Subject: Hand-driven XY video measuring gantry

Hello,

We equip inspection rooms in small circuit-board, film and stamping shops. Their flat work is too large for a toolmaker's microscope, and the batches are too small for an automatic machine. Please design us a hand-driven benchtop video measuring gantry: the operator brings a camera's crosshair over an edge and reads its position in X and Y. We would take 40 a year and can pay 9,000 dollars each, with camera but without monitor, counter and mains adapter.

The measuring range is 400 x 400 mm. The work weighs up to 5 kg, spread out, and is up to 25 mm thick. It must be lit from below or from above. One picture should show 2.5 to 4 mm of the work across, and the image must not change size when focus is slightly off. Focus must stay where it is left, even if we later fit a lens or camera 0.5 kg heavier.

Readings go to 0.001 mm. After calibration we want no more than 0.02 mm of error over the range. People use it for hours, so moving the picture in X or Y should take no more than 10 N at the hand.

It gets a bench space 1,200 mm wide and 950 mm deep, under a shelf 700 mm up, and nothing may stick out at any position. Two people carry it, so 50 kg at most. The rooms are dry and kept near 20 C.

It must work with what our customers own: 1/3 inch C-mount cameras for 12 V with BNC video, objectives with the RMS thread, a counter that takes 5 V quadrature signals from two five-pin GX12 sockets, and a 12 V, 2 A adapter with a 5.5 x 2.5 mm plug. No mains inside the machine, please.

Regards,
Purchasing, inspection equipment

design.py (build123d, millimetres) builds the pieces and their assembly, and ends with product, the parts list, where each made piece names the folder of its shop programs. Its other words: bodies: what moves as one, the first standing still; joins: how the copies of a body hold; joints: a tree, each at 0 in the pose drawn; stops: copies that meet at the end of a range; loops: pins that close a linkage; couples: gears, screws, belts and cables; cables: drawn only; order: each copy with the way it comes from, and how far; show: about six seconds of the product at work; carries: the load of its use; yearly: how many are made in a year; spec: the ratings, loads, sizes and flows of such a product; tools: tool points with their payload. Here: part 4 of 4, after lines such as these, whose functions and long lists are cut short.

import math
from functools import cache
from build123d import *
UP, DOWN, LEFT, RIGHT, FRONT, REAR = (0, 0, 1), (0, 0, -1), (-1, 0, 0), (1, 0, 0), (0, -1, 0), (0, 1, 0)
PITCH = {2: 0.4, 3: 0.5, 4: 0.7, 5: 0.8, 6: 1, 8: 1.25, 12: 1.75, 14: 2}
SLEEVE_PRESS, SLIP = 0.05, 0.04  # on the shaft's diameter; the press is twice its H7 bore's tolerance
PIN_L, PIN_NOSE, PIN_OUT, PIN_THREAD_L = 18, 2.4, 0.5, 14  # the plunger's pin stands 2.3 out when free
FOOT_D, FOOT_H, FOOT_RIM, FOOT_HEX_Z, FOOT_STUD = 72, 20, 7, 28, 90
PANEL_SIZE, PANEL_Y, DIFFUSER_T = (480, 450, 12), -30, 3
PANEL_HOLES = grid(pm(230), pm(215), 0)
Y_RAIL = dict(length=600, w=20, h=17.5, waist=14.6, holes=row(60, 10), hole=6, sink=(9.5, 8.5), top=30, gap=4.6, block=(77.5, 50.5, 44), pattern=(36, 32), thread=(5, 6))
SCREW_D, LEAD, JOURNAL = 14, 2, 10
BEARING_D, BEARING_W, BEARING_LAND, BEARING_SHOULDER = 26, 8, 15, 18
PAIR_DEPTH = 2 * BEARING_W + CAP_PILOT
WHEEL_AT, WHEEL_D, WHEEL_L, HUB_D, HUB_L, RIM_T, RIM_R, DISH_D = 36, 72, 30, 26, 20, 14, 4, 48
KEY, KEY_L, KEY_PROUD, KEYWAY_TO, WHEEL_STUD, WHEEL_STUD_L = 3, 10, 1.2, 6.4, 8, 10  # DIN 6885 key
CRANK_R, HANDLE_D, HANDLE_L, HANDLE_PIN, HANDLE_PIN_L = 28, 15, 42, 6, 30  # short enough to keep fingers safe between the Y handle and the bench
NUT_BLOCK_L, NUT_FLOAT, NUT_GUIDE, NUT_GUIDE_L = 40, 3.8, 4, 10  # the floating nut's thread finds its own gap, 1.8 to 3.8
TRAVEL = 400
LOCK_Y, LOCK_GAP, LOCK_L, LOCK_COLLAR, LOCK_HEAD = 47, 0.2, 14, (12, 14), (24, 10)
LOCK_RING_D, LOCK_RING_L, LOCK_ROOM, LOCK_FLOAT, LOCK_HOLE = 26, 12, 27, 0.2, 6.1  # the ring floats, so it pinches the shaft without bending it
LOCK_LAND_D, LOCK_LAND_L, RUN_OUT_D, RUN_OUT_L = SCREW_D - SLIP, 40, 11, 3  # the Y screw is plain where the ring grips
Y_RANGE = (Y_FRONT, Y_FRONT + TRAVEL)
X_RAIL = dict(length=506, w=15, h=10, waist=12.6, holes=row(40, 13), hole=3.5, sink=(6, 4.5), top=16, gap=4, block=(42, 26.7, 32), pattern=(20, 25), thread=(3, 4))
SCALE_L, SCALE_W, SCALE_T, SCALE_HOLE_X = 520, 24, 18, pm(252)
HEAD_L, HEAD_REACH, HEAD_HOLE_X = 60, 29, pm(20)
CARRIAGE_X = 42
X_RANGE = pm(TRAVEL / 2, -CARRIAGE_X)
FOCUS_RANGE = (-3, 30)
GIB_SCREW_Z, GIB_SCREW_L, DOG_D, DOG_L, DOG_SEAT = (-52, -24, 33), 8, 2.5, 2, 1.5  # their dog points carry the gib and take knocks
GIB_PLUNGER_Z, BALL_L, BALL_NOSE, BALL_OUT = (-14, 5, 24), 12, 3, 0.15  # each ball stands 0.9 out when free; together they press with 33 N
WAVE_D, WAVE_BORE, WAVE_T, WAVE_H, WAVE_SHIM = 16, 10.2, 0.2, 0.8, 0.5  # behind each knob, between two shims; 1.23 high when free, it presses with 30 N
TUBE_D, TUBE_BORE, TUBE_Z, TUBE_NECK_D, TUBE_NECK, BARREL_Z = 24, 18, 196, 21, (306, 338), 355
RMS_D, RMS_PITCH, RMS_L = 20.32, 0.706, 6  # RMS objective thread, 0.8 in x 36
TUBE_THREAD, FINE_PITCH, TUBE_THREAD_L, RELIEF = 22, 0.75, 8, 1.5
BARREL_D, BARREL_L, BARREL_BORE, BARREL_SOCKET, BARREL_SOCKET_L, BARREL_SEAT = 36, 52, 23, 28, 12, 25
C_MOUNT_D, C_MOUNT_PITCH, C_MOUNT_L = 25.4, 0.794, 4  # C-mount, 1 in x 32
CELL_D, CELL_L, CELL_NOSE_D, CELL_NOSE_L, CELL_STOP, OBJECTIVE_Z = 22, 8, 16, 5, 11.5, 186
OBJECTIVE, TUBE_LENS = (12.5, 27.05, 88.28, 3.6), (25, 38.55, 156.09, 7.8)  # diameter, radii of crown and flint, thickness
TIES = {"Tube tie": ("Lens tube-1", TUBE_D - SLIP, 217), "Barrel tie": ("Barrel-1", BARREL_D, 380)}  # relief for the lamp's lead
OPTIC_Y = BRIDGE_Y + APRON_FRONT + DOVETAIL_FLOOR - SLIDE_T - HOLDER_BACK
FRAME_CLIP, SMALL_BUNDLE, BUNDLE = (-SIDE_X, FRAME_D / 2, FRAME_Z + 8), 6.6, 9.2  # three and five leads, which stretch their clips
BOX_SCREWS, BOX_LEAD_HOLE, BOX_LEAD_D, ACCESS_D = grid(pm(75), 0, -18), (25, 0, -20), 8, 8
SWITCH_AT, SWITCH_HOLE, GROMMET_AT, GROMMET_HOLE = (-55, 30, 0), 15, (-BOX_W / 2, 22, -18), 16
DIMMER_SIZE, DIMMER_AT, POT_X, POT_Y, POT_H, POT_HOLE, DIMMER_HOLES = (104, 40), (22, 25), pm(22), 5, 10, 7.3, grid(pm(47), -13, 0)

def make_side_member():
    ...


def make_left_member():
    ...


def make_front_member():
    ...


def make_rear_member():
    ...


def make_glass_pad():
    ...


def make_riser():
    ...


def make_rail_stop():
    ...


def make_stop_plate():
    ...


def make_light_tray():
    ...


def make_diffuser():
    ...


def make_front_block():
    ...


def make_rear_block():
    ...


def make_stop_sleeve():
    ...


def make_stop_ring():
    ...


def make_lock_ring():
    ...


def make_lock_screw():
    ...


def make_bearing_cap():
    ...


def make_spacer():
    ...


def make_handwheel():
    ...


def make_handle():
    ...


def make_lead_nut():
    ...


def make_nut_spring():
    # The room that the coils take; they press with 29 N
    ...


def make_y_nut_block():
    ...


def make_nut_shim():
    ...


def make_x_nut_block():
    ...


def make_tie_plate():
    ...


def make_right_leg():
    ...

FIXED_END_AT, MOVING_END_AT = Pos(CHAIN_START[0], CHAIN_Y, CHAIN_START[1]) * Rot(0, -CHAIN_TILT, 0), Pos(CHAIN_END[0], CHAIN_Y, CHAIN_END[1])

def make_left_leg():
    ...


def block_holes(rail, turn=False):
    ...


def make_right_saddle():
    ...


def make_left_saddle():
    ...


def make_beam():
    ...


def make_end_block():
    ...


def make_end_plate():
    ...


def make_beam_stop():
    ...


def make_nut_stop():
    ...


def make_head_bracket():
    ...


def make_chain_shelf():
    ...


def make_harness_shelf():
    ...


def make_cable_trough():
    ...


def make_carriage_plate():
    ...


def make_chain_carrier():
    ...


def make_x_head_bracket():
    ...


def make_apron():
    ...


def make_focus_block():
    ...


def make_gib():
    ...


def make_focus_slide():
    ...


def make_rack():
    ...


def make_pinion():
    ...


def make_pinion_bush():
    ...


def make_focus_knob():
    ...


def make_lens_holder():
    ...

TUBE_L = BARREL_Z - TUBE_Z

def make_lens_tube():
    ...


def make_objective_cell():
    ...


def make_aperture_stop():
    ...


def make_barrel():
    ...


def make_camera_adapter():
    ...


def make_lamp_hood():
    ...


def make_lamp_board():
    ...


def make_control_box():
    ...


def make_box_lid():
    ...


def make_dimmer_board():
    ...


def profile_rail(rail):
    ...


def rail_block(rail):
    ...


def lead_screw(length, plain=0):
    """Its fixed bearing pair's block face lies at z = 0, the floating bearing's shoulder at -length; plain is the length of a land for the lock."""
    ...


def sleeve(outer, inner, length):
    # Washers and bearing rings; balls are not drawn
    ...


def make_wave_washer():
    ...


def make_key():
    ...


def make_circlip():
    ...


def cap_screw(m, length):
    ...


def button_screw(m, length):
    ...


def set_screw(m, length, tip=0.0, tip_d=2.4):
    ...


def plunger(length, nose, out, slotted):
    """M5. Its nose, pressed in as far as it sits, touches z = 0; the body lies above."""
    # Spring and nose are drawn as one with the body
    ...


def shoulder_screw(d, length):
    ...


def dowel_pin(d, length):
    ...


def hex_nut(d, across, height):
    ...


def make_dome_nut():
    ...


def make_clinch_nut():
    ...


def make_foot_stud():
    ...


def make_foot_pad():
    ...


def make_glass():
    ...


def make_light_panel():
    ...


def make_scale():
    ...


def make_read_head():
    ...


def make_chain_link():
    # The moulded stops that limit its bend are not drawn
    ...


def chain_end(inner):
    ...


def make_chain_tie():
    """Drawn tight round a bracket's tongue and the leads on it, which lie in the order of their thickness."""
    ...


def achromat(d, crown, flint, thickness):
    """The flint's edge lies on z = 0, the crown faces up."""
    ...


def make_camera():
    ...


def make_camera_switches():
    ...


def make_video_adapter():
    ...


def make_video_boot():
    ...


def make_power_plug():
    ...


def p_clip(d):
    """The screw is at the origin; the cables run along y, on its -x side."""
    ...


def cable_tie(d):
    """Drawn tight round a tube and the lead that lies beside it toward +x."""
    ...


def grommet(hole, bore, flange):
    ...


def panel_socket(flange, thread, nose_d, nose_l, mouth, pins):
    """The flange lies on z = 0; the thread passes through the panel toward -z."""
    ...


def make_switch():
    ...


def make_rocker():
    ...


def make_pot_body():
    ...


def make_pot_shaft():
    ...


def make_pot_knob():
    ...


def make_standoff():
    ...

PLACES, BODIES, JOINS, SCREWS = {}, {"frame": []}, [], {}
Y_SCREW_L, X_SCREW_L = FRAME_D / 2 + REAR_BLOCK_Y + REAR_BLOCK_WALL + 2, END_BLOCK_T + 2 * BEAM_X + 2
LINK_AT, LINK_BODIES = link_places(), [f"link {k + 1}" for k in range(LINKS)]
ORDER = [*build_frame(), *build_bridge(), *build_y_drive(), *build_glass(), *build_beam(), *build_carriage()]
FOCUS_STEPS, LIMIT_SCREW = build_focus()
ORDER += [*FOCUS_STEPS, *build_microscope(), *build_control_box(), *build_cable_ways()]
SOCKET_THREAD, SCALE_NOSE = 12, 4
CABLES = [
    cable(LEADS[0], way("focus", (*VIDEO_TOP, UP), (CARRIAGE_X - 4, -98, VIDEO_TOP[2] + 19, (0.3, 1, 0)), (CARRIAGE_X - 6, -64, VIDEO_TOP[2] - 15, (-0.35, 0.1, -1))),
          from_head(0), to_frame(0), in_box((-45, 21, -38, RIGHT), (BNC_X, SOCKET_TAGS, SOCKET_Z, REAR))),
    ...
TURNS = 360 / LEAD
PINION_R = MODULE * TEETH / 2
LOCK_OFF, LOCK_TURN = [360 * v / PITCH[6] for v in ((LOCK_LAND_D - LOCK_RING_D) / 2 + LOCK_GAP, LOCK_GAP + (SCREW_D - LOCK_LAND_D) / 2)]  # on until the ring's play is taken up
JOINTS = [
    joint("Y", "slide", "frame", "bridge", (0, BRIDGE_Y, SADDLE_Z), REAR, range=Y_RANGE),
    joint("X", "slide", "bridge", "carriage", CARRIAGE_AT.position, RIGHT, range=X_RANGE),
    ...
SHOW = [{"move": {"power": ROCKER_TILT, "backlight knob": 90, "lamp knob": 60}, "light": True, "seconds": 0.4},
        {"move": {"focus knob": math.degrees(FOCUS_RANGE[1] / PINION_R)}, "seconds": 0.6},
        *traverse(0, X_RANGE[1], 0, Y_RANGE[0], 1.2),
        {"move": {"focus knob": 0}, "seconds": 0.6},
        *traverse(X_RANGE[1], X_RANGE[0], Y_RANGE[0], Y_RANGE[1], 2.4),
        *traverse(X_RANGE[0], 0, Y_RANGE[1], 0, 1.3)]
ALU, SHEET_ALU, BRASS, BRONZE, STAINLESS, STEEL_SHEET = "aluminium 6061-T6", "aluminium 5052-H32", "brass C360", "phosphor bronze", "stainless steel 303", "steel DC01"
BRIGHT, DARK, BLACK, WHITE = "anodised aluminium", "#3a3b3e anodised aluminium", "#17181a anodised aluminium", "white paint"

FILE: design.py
MADE = {
    (ALU, BRIGHT): ["Side member", "Left member", "Front member", "Rear member", "Rail stop", "Front block", "Rear block", "Y nut block", "X nut block", "Tie plate", "Right leg", "Left leg", "Right saddle", "Left saddle",
                    "Beam", "End block", "End plate", "Beam stop", "Nut stop", "Carriage plate", "Apron", "Focus block"],
    (ALU, DARK): ["Riser"],
    (ALU, "#6c6d70 anodised aluminium"): ["Lens holder"],
    (ALU, BLACK): ["Bearing cap", "Stop sleeve", "Focus knob", "Barrel", "Objective cell", "Aperture stop"],
    (ALU, "polished aluminium"): ["Handwheel"],
    (ALU, WHITE): ["Lamp hood"],
    (SHEET_ALU, BRIGHT): ["Light tray", "Head bracket", "X head bracket", "Chain shelf", "Harness shelf"],
    (SHEET_ALU, BLACK): ["Chain carrier"],
    (SHEET_ALU, DARK): ["Stop plate"],
    (BRASS, "chrome"): ["Lens tube", "Camera adapter", "Lock screw"],
    (BRASS, "brass"): ["Rack"],
    (BRONZE, "bronze"): ["Lead nut", "Gib", "Pinion bush", "Lock ring"],
    (STAINLESS, "stainless steel"): ["Pinion", "Spacer"],
    ("stainless steel 304", "stainless steel"): ["Nut shim"],
    ("steel C45", "blackened steel"): ["Focus slide"],
    ("spring steel", "spring steel"): ["Nut spring"],
    (STEEL_SHEET, "light grey paint"): ["Control box", "Box lid", "Cable trough"],
    ("acetal (POM)", "black plastic"): ["Handle"],
    ("acrylic", "white plastic"): ["Diffuser", "Glass pad"],
    ("rubber NBR", "black rubber"): ["Stop ring"],
    ("FR4", "green"): ["Dimmer board"],
    ("FR4", "white"): ["Lamp board"],
}


def thread(d, start, end, male=False, pitch=None):
    return {"male": male, "d": d, "pitch": pitch or PITCH[d], "from": start, "to": end}


def axial(d, low, high, male=False, pitch=None):
    return thread(d, (0, 0, low), (0, 0, high), male, pitch)


def unit(name, material, finish, grams, *threads, **more):
    return {"bought": name, "material": material, "finish": finish, "grams": grams, **({"threads": threads} if threads else {}), **more}


def guide(name, rail, per_mm, block_grams, finish):
    m, depth = rail["thread"]
    name = f"profile rail and carriage {name}, standard, {rail['length']} long, class P, preloaded"
    return unit(name, "steel", finish, round(per_mm * rail["length"])), unit(name, "steel", "steel", block_grams, *[thread(m, (x, y, rail["top"]), (x, y, rail["top"] - depth)) for x, y, _ in block_holes(rail)])

def ground_screw(length, plain=0):
    stud, end = WHEEL_AT + HUB_L - 0.5, -PAIR_DEPTH - (plain + RUN_OUT_L if plain else 0)
    return unit(f"ground lead screw M14 x 2, {length + 76} long, ends machined", "steel", "steel", round(1.07 * length + 45), axial(SCREW_D, -length, end, True), axial(WHEEL_STUD, stud, stud + WHEEL_STUD_L, True))


PIECES = {name: {"folder": name.lower().replace(" ", "_"), "material": material, "finish": finish} for (material, finish), names in MADE.items() for name in names}
PIECES["Lens tube"]["inside"] = PIECES["Camera adapter"]["inside"] = "matt black paint"
PIECES["Lock ring"]["threads"] = [thread(6, (LOCK_RING_D / 2, 0, 0), (SCREW_D / 2, 0, 0))]
PIECES["Lock screw"]["threads"] = [axial(6, 0, LOCK_L - 2.5, True)]
PIECES["Lens tube"]["threads"] = [axial(RMS_D, 0, RMS_L + 1.5, pitch=RMS_PITCH), axial(TUBE_THREAD, TUBE_L + RELIEF, TUBE_L + TUBE_THREAD_L, True, FINE_PITCH)]
PIECES["Objective cell"]["threads"] = [axial(RMS_D, RELIEF, RMS_L, True, RMS_PITCH)]
PIECES["Barrel"]["threads"] = [axial(TUBE_THREAD, 0, TUBE_THREAD_L + 2, pitch=FINE_PITCH)]
PIECES |= {name: {"bought": standard} for name, standard in SCREWS.items()}
PIECES["Y rail"], PIECES["Y block"] = guide("20", Y_RAIL, 2.21, 300, "steel")
PIECES["Front rail"], PIECES["Front rail block"] = guide("miniature 15 black oxide", X_RAIL, 1.06, 59, "blackened steel")
PIECES["Top rail"], PIECES["Top rail block"] = guide("miniature 15", X_RAIL, 1.06, 59, "steel")
THRUST_BEARING, FOOT, SCALE = "angular contact ball bearing 7000, 10 x 26 x 8, sealed", "levelling foot M12 x 90, base 72, 500 kg", "sealed glass linear scale, 420 travel, 1 micron, 5 V TTL"
CAMERA, CHAIN = "CCD video camera 1/3 inch, C-mount, crosshair, 12 V 2.4 W", "energy chain 17 x 26, pitch 30, radius 58, with tie-wrap end brackets"
POT, SWITCH, VIDEO_PLUG = "PCB potentiometer 9 mm, 50k linear, M7 bush, round shaft 15", "snap-in rocker switch, 15 mm round, 3 A 250 V", "BNC cable plug, 75 ohm, with boot"
PIECES |= {
    "Y lead screw": ground_screw(Y_SCREW_L, LOCK_LAND_L), "X lead screw": ground_screw(X_SCREW_L),
    "Thrust bearing outer ring": unit(THRUST_BEARING, "steel", "steel", 15), "Thrust bearing inner ring": unit(THRUST_BEARING, "steel", "steel", 6),
    "Tail bearing outer ring": {"bought": "BEARING 6000"}, "Tail bearing inner ring": {"bought": "BEARING 6000"},
    "Circlip": unit("shaft circlip DIN 471 10 x 1, groove 9.6 x 1.1", "spring steel", "blackened spring steel", 0.43, flexible=True),
    "Key": unit("parallel key DIN6885 A 3 x 3 x 10, steel C45", "steel", "steel", 0.66),
    "Washer M8": {"bought": "ISO7089 M8"}, "Dome nut": {"bought": "DIN1587 M8"}, "Foot nut": {"bought": "ISO4032 M12"}, "Nut M3": {"bought": "ISO4032 M3"}, "Nut M4": {"bought": "ISO4032 M4"},
    "Clinch nut": {"bought": "CLINCH M3"}, **{f"Bright screw {size}": {"bought": f"ISO7380 {size}", "finish": "stainless steel"} for size in ("M3x8", "M4x8")},
    "Wave washer": unit("wave spring washer 10 x 16 x 0.2, for 10 mm shaft, 30 N", "spring steel", "bright steel", 0.187, flexible=True),
    "Shim ring": unit("shim ring 10 x 16 x 0.5, steel, DIN 988", "steel", "steel", 0.48),
    "Gib screw": unit("dog point set screw ISO 4028 M4 x 8", "steel", "blackened steel", 0.55, axial(4, DOG_L - GIB_SCREW_L, 0, True)),
    "Gib plunger": unit("self-locking ball plunger M5 x 12 with nylon patch, slot, steel, 6 to 12 N", "steel", "blackened steel", 1.5, axial(5, BALL_OUT, BALL_OUT + BALL_L, True)),
    "Glass plunger": unit("spring plunger M5 x 18, acetal pin, socket, steel, 5 to 18 N", "steel", "blackened steel", 1.8, axial(5, PIN_OUT, PIN_OUT + PIN_L, True)),
    "Shoulder screw": unit("shoulder screw 6 x 30, M5, ISO 7379, 12.9", "alloy steel 12.9", "blackened steel", 10.4, axial(5, -9.5, 0, True)),
    "Friction screw": unit("self-locking button screw ISO 7380 M3 x 10 with nylon patch, A2", "stainless steel", "stainless steel", 0.7, axial(3, -10, 0, True)),
    "Nut guide screw": unit("shoulder screw 4 x 10, M3, 12.9", "alloy steel 12.9", "blackened steel", 2.2, axial(3, -7, 0, True)),
    "Foot pad": unit(FOOT, "PA6-GF30", "black plastic", 60), "Foot stud": unit(FOOT, "steel", "zinc steel", 100, axial(12, FOOT_HEX_Z, FOOT_HEX_Z + FOOT_STUD, True)),
    "Levelling screw": unit("nylon-tipped grub screw M5 x 10", "steel", "black steel", 0.93, axial(5, -8.8, 0, True)),
    "Stage glass": unit("float glass 522 x 618 x 8, ground edges", "glass", "clear glass", 6450),
    "Light panel": unit("edge-lit LED panel 480 x 450, 12 V 10 W", "aluminium", "white plastic", 1500, *[thread(4, at, (*at[:2], PANEL_SIZE[2])) for at in PANEL_HOLES]),
    "Scale": unit(SCALE, "aluminium", "anodised aluminium", 420),
    "Read head": unit(SCALE, "aluminium", "black paint", 60, *[thread(4, (x, HEAD_REACH, SCALE_T / 2), (x, HEAD_REACH - 9, SCALE_T / 2)) for x in HEAD_HOLE_X]),
    "Objective lens": unit("achromatic doublet 12.5 mm, f 50 mm, coated 400-700 nm", "glass", "clear glass", 1),
    "Tube lens": unit("achromatic doublet 25 mm, f 75 mm, coated 400-700 nm", "glass", "clear glass", 8.6),
    "Camera": unit(CAMERA, "aluminium", WHITE, 130, axial(C_MOUNT_D, 0, 6, pitch=C_MOUNT_PITCH)), "Camera switches": unit(CAMERA, "ABS", "black plastic", 1),
    "Video adapter": unit(VIDEO_PLUG, "brass", "nickel", 16), "Video boot": unit(VIDEO_PLUG, "PVC", "black plastic", 2),
    "Power plug": unit("DC barrel plug 5.5 x 2.1", "PVC", "black plastic", 3),
    "Potentiometer": unit(POT, "zinc", "zinc steel", 4, axial(7, POT_H, POT_H + 5, True, 0.75)), "Potentiometer shaft": unit(POT, "aluminium", "aluminium", 1.3),
    "Potentiometer nut": unit("thin panel nut M7x0.75, hexagon 10, 2 thick, brass", "brass", "nickel", 0.8, axial(7, 0, 2, pitch=0.75)),
    "Dimmer knob": unit("control knob with set screw, 15 x 16, 6 mm shaft, aluminium", "aluminium", BLACK, 5.8, thread(3, (0, -3, 6), (0, -7.2, 6))),
    "Standoff": unit("brass spacer post M3 x 10, tapped through", "brass", "brass", 1.76, axial(3, 0, POT_H)),
    "Supply socket": unit("DC panel jack 5.5 x 2.5, M12, 24 V 5 A", "PA6-GF30", "black plastic", 3, axial(12, -SOCKET_THREAD, 0, True, 1)),
    "Video socket": unit("BNC panel socket, 75 ohm, M12", "brass", "nickel", 12, axial(12, -SOCKET_THREAD, 0, True, 1)),
    "Scale socket": unit("GX12 panel socket, 5 pins, 3 A", "zinc", "nickel", 6, axial(12, -SOCKET_THREAD, 0, True, 1)),
    "Socket nut": unit("thin panel nut M12x1, hexagon 14, 2 thick, brass", "brass", "nickel", 1, axial(12, 0, 2, pitch=1)),
    "Power switch": unit(SWITCH, "PA6", "black plastic", 2.5), "Rocker": unit(SWITCH, "PC", "black plastic", 0.6),
    "Grommet": unit("rubber grommet for a 16 mm hole, 16 x 12, 1.5 mm panel", "rubber", "black rubber", 1.2), "Small grommet": unit("open grommet 8 x 5", "rubber", "black rubber", 0.4),
    "Chain link": unit(CHAIN, "PA6", "black plastic", 5), "Chain fixed end": unit(CHAIN, "PA6", "black plastic", 5), "Chain moving end": unit(CHAIN, "PA6", "black plastic", 5),
    **{name: unit("cable tie 2.5 x 160, nylon, 80 N", "PA66", finish, 0.4, flexible=True) for name, finish in zip(TIES, ("natural white nylon", "black plastic"))},
    "Chain tie": unit("cable tie 2.5 x 100, nylon, 80 N", "PA66", "black plastic", 0.3, flexible=True),
    "Small cable clip": unit("nylon P-clip 1/4 in (6.4 mm), 10 wide, M4, black", "PA6", "black plastic", 0.65, flexible=True),
    "Cable clip": unit("nylon P-clip 11/32 in (8.7 mm), 10 wide, M4, black", "PA6", "black plastic", 0.8, flexible=True),
}


def copies(name, piece):
    return [at * piece for at in PLACES[name]]


if __name__ == "__main__":
    assembly = Compound(children=[
        *copies("Front member", make_front_member()),  # Front member
        *copies("Side member", make_side_member()),  # Side member
        *copies("Left member", make_left_member()),  # Left member
        *copies("Rear member", make_rear_member()),  # Rear member
        *copies("Glass pad", make_glass_pad()),  # Glass pad
        *copies("Light tray", make_light_tray()),  # Light tray
        *copies("Diffuser", make_diffuser()),  # Diffuser
        *copies("Riser", make_riser()),  # Riser
        *copies("Rail stop", make_rail_stop()),  # Rail stop
        *copies("Stop plate", make_stop_plate()),  # Stop plate
        *copies("Right saddle", make_right_saddle()),  # Right saddle
        *copies("Right leg", make_right_leg()),  # Right leg
        *copies("Left saddle", make_left_saddle()),  # Left saddle
        *copies("Left leg", make_left_leg()),  # Left leg
        *copies("Head bracket", make_head_bracket()),  # Head bracket
        *copies("Y nut block", make_y_nut_block()),  # Y nut block
        *copies("Lead nut", make_lead_nut()),  # Lead nut
        *copies("Nut spring", make_nut_spring()),  # Nut spring
        *copies("Nut shim", make_nut_shim()),  # Nut shim
        *copies("Tie plate", make_tie_plate()),  # Tie plate
        *copies("Front block", make_front_block()),  # Front block
        *copies("Lock ring", make_lock_ring()),  # Lock ring
        *copies("Stop sleeve", make_stop_sleeve()),  # Stop sleeve
        *copies("Stop ring", make_stop_ring()),  # Stop ring
        *copies("Rear block", make_rear_block()),  # Rear block
        *copies("Bearing cap", make_bearing_cap()),  # Bearing cap
        *copies("Spacer", make_spacer()),  # Spacer
        *copies("Handwheel", make_handwheel()),  # Handwheel
        *copies("Handle", make_handle()),  # Handle
        *copies("Lock screw", make_lock_screw()),  # Lock screw
        *copies("Beam", make_beam()),  # Beam
        *copies("Nut stop", make_nut_stop()),  # Nut stop
        *copies("Beam stop", make_beam_stop()),  # Beam stop
        *copies("X nut block", make_x_nut_block()),  # X nut block
        *copies("Carriage plate", make_carriage_plate()),  # Carriage plate
        *copies("X head bracket", make_x_head_bracket()),  # X head bracket
        *copies("Apron", make_apron()),  # Apron
        *copies("End block", make_end_block()),  # End block
        *copies("End plate", make_end_plate()),  # End plate
        *copies("Focus slide", make_focus_slide()),  # Focus slide
        *copies("Lens holder", make_lens_holder()),  # Lens holder
        *copies("Rack", make_rack()),  # Rack
        *copies("Focus block", make_focus_block()),  # Focus block
        *copies("Gib", make_gib()),  # Gib
        *copies("Pinion", make_pinion()),  # Pinion
        *copies("Pinion bush", make_pinion_bush()),  # Pinion bush
        *copies("Focus knob", make_focus_knob()),  # Focus knob
        *copies("Lamp hood", make_lamp_hood()),  # Lamp hood
        *copies("Lamp board", make_lamp_board()),  # Lamp board
        *copies("Lens tube", make_lens_tube()),  # Lens tube
        *copies("Objective cell", make_objective_cell()),  # Objective cell
        *copies("Aperture stop", make_aperture_stop()),  # Aperture stop
        *copies("Barrel", make_barrel()),  # Barrel
        *copies("Camera adapter", make_camera_adapter()),  # Camera adapter
        *copies("Dimmer board", make_dimmer_board()),  # Dimmer board
        *copies("Control box", make_control_box()),  # Control box
        *copies("Box lid", make_box_lid()),  # Box lid
        *copies("Chain shelf", make_chain_shelf()),  # Chain shelf
        *copies("Harness shelf", make_harness_shelf()),  # Harness shelf
        *copies("Cable trough", make_cable_trough()),  # Cable trough
        *copies("Chain carrier", make_chain_carrier()),  # Chain carrier
        *copies("Light panel", make_light_panel()),  # Light panel
        *copies("Levelling screw", set_screw(5, 10, 1.2)),  # Levelling screw
        *copies("Scale", make_scale()),  # Scale
        *copies("Foot pad", make_foot_pad()),  # Foot pad
        *copies("Foot stud", make_foot_stud()),  # Foot stud
        *copies("Foot nut", hex_nut(12, 18, 10.8)),  # Foot nut
        *copies("Y rail", profile_rail(Y_RAIL)),  # Y rail
        *copies("Y block", rail_block(Y_RAIL)),  # Y block
        *copies("Read head", make_read_head()),  # Read head
        *copies("Nut guide screw", shoulder_screw(NUT_GUIDE, NUT_GUIDE_L)),  # Nut guide screw
        *copies("Y lead screw", lead_screw(Y_SCREW_L, LOCK_LAND_L)),  # Y lead screw
        *copies("Thrust bearing outer ring", sleeve(BEARING_D, 15.6, BEARING_W)),  # Thrust bearing outer ring
        *copies("Thrust bearing inner ring", sleeve(15.1, JOURNAL, BEARING_W)),  # Thrust bearing inner ring
        *copies("Tail bearing outer ring", sleeve(BEARING_D, 15.6, BEARING_W)),  # Tail bearing outer ring
        *copies("Tail bearing inner ring", sleeve(15.1, JOURNAL, BEARING_W)),  # Tail bearing inner ring
        *copies("Circlip", make_circlip()),  # Circlip
        *copies("Key", make_key()),  # Key
        *copies("Washer M8", sleeve(16, 8.4, 1.6)),  # Washer M8
        *copies("Dome nut", make_dome_nut()),  # Dome nut
        *copies("Shoulder screw", shoulder_screw(HANDLE_PIN, HANDLE_PIN_L)),  # Shoulder screw
        *copies("Stage glass", make_glass()),  # Stage glass
        *copies("Glass plunger", plunger(PIN_L, PIN_NOSE, PIN_OUT, False)),  # Glass plunger
        *copies("Front rail", profile_rail(X_RAIL)),  # Front rail
        *copies("Front rail block", rail_block(X_RAIL)),  # Front rail block
        *copies("Top rail", profile_rail(X_RAIL)),  # Top rail
        *copies("Top rail block", rail_block(X_RAIL)),  # Top rail block
        *copies("X lead screw", lead_screw(X_SCREW_L)),  # X lead screw
        *copies("Gib screw", set_screw(4, GIB_SCREW_L, DOG_L, DOG_D)),  # Gib screw
        *copies("Gib plunger", plunger(BALL_L, BALL_NOSE, BALL_OUT, True)),  # Gib plunger
        *copies("Shim ring", sleeve(WAVE_D, 10, WAVE_SHIM)),  # Shim ring
        *copies("Wave washer", make_wave_washer()),  # Wave washer
        *copies("Friction screw", button_screw(3, 10)),  # Friction screw
        *copies("Objective lens", achromat(*OBJECTIVE)),  # Objective lens
        *copies("Tube lens", achromat(*TUBE_LENS)),  # Tube lens
        *copies("Camera", make_camera()),  # Camera
        *copies("Camera switches", make_camera_switches()),  # Camera switches
        *copies("Tube tie", cable_tie(TUBE_D - SLIP)),  # Tube tie
        *copies("Barrel tie", cable_tie(BARREL_D)),  # Barrel tie
        *copies("Video adapter", make_video_adapter()),  # Video adapter
        *copies("Video boot", make_video_boot()),  # Video boot
        *copies("Power plug", make_power_plug()),  # Power plug
        *copies("Potentiometer", make_pot_body()),  # Potentiometer
        *copies("Potentiometer shaft", make_pot_shaft()),  # Potentiometer shaft
        *copies("Standoff", make_standoff()),  # Standoff
        *copies("Potentiometer nut", hex_nut(7, 10, 2)),  # Potentiometer nut
        *copies("Dimmer knob", make_pot_knob()),  # Dimmer knob
        *copies("Supply socket", panel_socket(14, SOCKET_THREAD, 0, 0, 6.3, 1)),  # Supply socket
        *copies("Socket nut", hex_nut(12, 14, 2)),  # Socket nut
        *copies("Video socket", panel_socket(15, SOCKET_THREAD, 9.6, 12, 8.2, 1)),  # Video socket
        *copies("Scale socket", panel_socket(15, SOCKET_THREAD, 11, SCALE_NOSE, 9.2, 5)),  # Scale socket
        *copies("Power switch", make_switch()),  # Power switch
        *copies("Rocker", make_rocker()),  # Rocker
        *copies("Grommet", grommet(GROMMET_HOLE, 12, 21)),  # Grommet
        *copies("Small grommet", grommet(BOX_LEAD_D, 5, 11.5)),  # Small grommet
        *copies("Clinch nut", make_clinch_nut()),  # Clinch nut
        *copies("Chain fixed end", chain_end(True)),  # Chain fixed end
        *copies("Nut M3", hex_nut(3, 5.5, 2.4)),  # Nut M3
        *copies("Nut M4", hex_nut(4, 7, 3.2)),  # Nut M4
        *copies("Chain moving end", chain_end(False)),  # Chain moving end
        *copies("Chain link", make_chain_link()),  # Chain link
        *copies("Chain tie", make_chain_tie()),  # Chain tie
        *copies("Bright screw M3x8", button_screw(3, 8)),  # Bright screw M3x8
        *copies("Bright screw M4x8", button_screw(4, 8)),  # Bright screw M4x8
        *copies("Small cable clip", p_clip(SMALL_BUNDLE)),  # Small cable clip
        *copies("Cable clip", p_clip(BUNDLE)),  # Cable clip
        *copies("Button screw M3x6", button_screw(3, 6)),  # Button screw M3x6
        *copies("Button screw M3x8", button_screw(3, 8)),  # Button screw M3x8
        *copies("Button screw M3x10", button_screw(3, 10)),  # Button screw M3x10
        *copies("Button screw M3x12", button_screw(3, 12)),  # Button screw M3x12
        *copies("Button screw M4x6", button_screw(4, 6)),  # Button screw M4x6
        *copies("Button screw M4x8", button_screw(4, 8)),  # Button screw M4x8
        *copies("Button screw M4x10", button_screw(4, 10)),  # Button screw M4x10
        *copies("Cap screw M2x6", cap_screw(2, 6)),  # Cap screw M2x6
        *copies("Cap screw M3x8", cap_screw(3, 8)),  # Cap screw M3x8
        *copies("Cap screw M3x12", cap_screw(3, 12)),  # Cap screw M3x12
        *copies("Cap screw M3x16", cap_screw(3, 16)),  # Cap screw M3x16
        *copies("Cap screw M4x10", cap_screw(4, 10)),  # Cap screw M4x10
        *copies("Cap screw M4x12", cap_screw(4, 12)),  # Cap screw M4x12
        *copies("Cap screw M4x16", cap_screw(4, 16)),  # Cap screw M4x16
        *copies("Cap screw M4x20", cap_screw(4, 20)),  # Cap screw M4x20
        *copies("Cap screw M4x30", cap_screw(4, 30)),  # Cap screw M4x30
        *copies("Cap screw M5x12", cap_screw(5, 12)),  # Cap screw M5x12
        *copies("Cap screw M5x16", cap_screw(5, 16)),  # Cap screw M5x16
        *copies("Cap screw M5x20", cap_screw(5, 20)),  # Cap screw M5x20
        *copies("Cap screw M5x25", cap_screw(5, 25)),  # Cap screw M5x25
        *copies("Cap screw M6x25", cap_screw(6, 25)),  # Cap screw M6x25
        *copies("Cap screw M6x35", cap_screw(6, 35)),  # Cap screw M6x35
        *copies("Dowel 4x12", dowel_pin(4, 12)),  # Dowel 4x12
        *copies("Dowel 5x16", dowel_pin(5, 16)),  # Dowel 5x16
        *copies("Dowel 5x20", dowel_pin(5, 20)),  # Dowel 5x20
        *copies("Set screw M3x4", set_screw(3, 4)),  # Set screw M3x4
        *copies("Set screw M3x8", set_screw(3, 8)),  # Set screw M3x8
        *copies("Set screw M4x6", set_screw(4, 6)),  # Set screw M4x6
        *copies("Set screw M4x8", set_screw(4, 8)),  # Set screw M4x8
        *copies("Set screw M4x10", set_screw(4, 10)),  # Set screw M4x10
    ])

product = {
    "name": "Benchtop XY video measuring gantry",
    "yearly": 40,
    "pieces": PIECES,
    "bodies": BODIES,
    "joins": JOINS,
    "joints": JOINTS,
    "stops": [{"joint": "Y", "at": Y_RANGE[0], "between": ["Lead nut-1", "Stop ring-1"]}, {"joint": "Y", "at": Y_RANGE[1], "between": ["Lead nut-2", "Stop ring-2"]},
              {"joint": "X", "at": X_RANGE[0], "between": ["Lead nut-4", "Stop ring-4"]}, {"joint": "X", "at": X_RANGE[1], "between": ["Lead nut-3", "Stop ring-3"]},
              *[{"joint": "Z", "at": end, "between": ["Focus slide-1", LIMIT_SCREW]} for end in FOCUS_RANGE],
              {"joint": "Y lock", "at": LOCK_TURN, "between": ["Lock screw-1", "Y lead screw-1"]}],
    "loops": [{"between": [LINK_BODIES[-1], "carriage"], "at": tuple(MOVING_END_AT.position), "axis": REAR}],
    # Each wheel turns its M14 x 2 screw directly: 200 turns for 400 mm; the thread locks itself.
    "couples": [*[{"follows": axis, "drive": f"{axis} wheel", "ratio": 1 / TURNS, "between": [f"Lead nut-{k + 1}", f"{axis} lead screw-1"]} for k, axis in enumerate("YYXX")],
                {"follows": "Z", "drive": "focus knob", "ratio": math.radians(PINION_R), "between": ["Rack-1", "Pinion-1"]}],
    # Supply rails:
    #   12 V, 2 A: outside adapter > supply socket > rocker switch > dimmer board J1 > resettable fuse, which a diode trips on a reversed supply. It feeds
    #       the camera (0.2 A, J2, cable 2), the backlight (0.83 A, J3, pulsed by Q1, cable 6) and the ring lamp (0.04 A, J4, pulsed by Q2, cable 3).
    #   5 V, 0.1 A each: the counter feeds the X and Y scales through the two GX12 sockets (cables 4 and 5), which also return A and B.
    # Both axes are cranked by hand, so there is no motor, brake output or stop circuit.
    "cables": CABLES,
    "order": ORDER,
    "show": SHOW,
    "tools": [{"on": "Objective cell-1", "at": (CARRIAGE_X, OPTIC_Y, TUBE_Z - CELL_L - CELL_NOSE_L), "payload_kg": 0.5}],
    "carries": [{"on": ["Stage glass-1"], "newtons": 50}],
    "spec": {"grams": 41000,
             "volts": 12, "watts": 13,
             "work": [{"drive": "Y wheel", "by": "hand", "out": "Y", "travel": TRAVEL, "newtons": 20}, {"drive": "X wheel", "by": "hand", "out": "X", "travel": TRAVEL, "newtons": 15},
                      {"drive": "focus knob", "by": "finger", "out": "Z", "travel": FOCUS_RANGE[1] - FOCUS_RANGE[0], "newtons": 5}]},
}
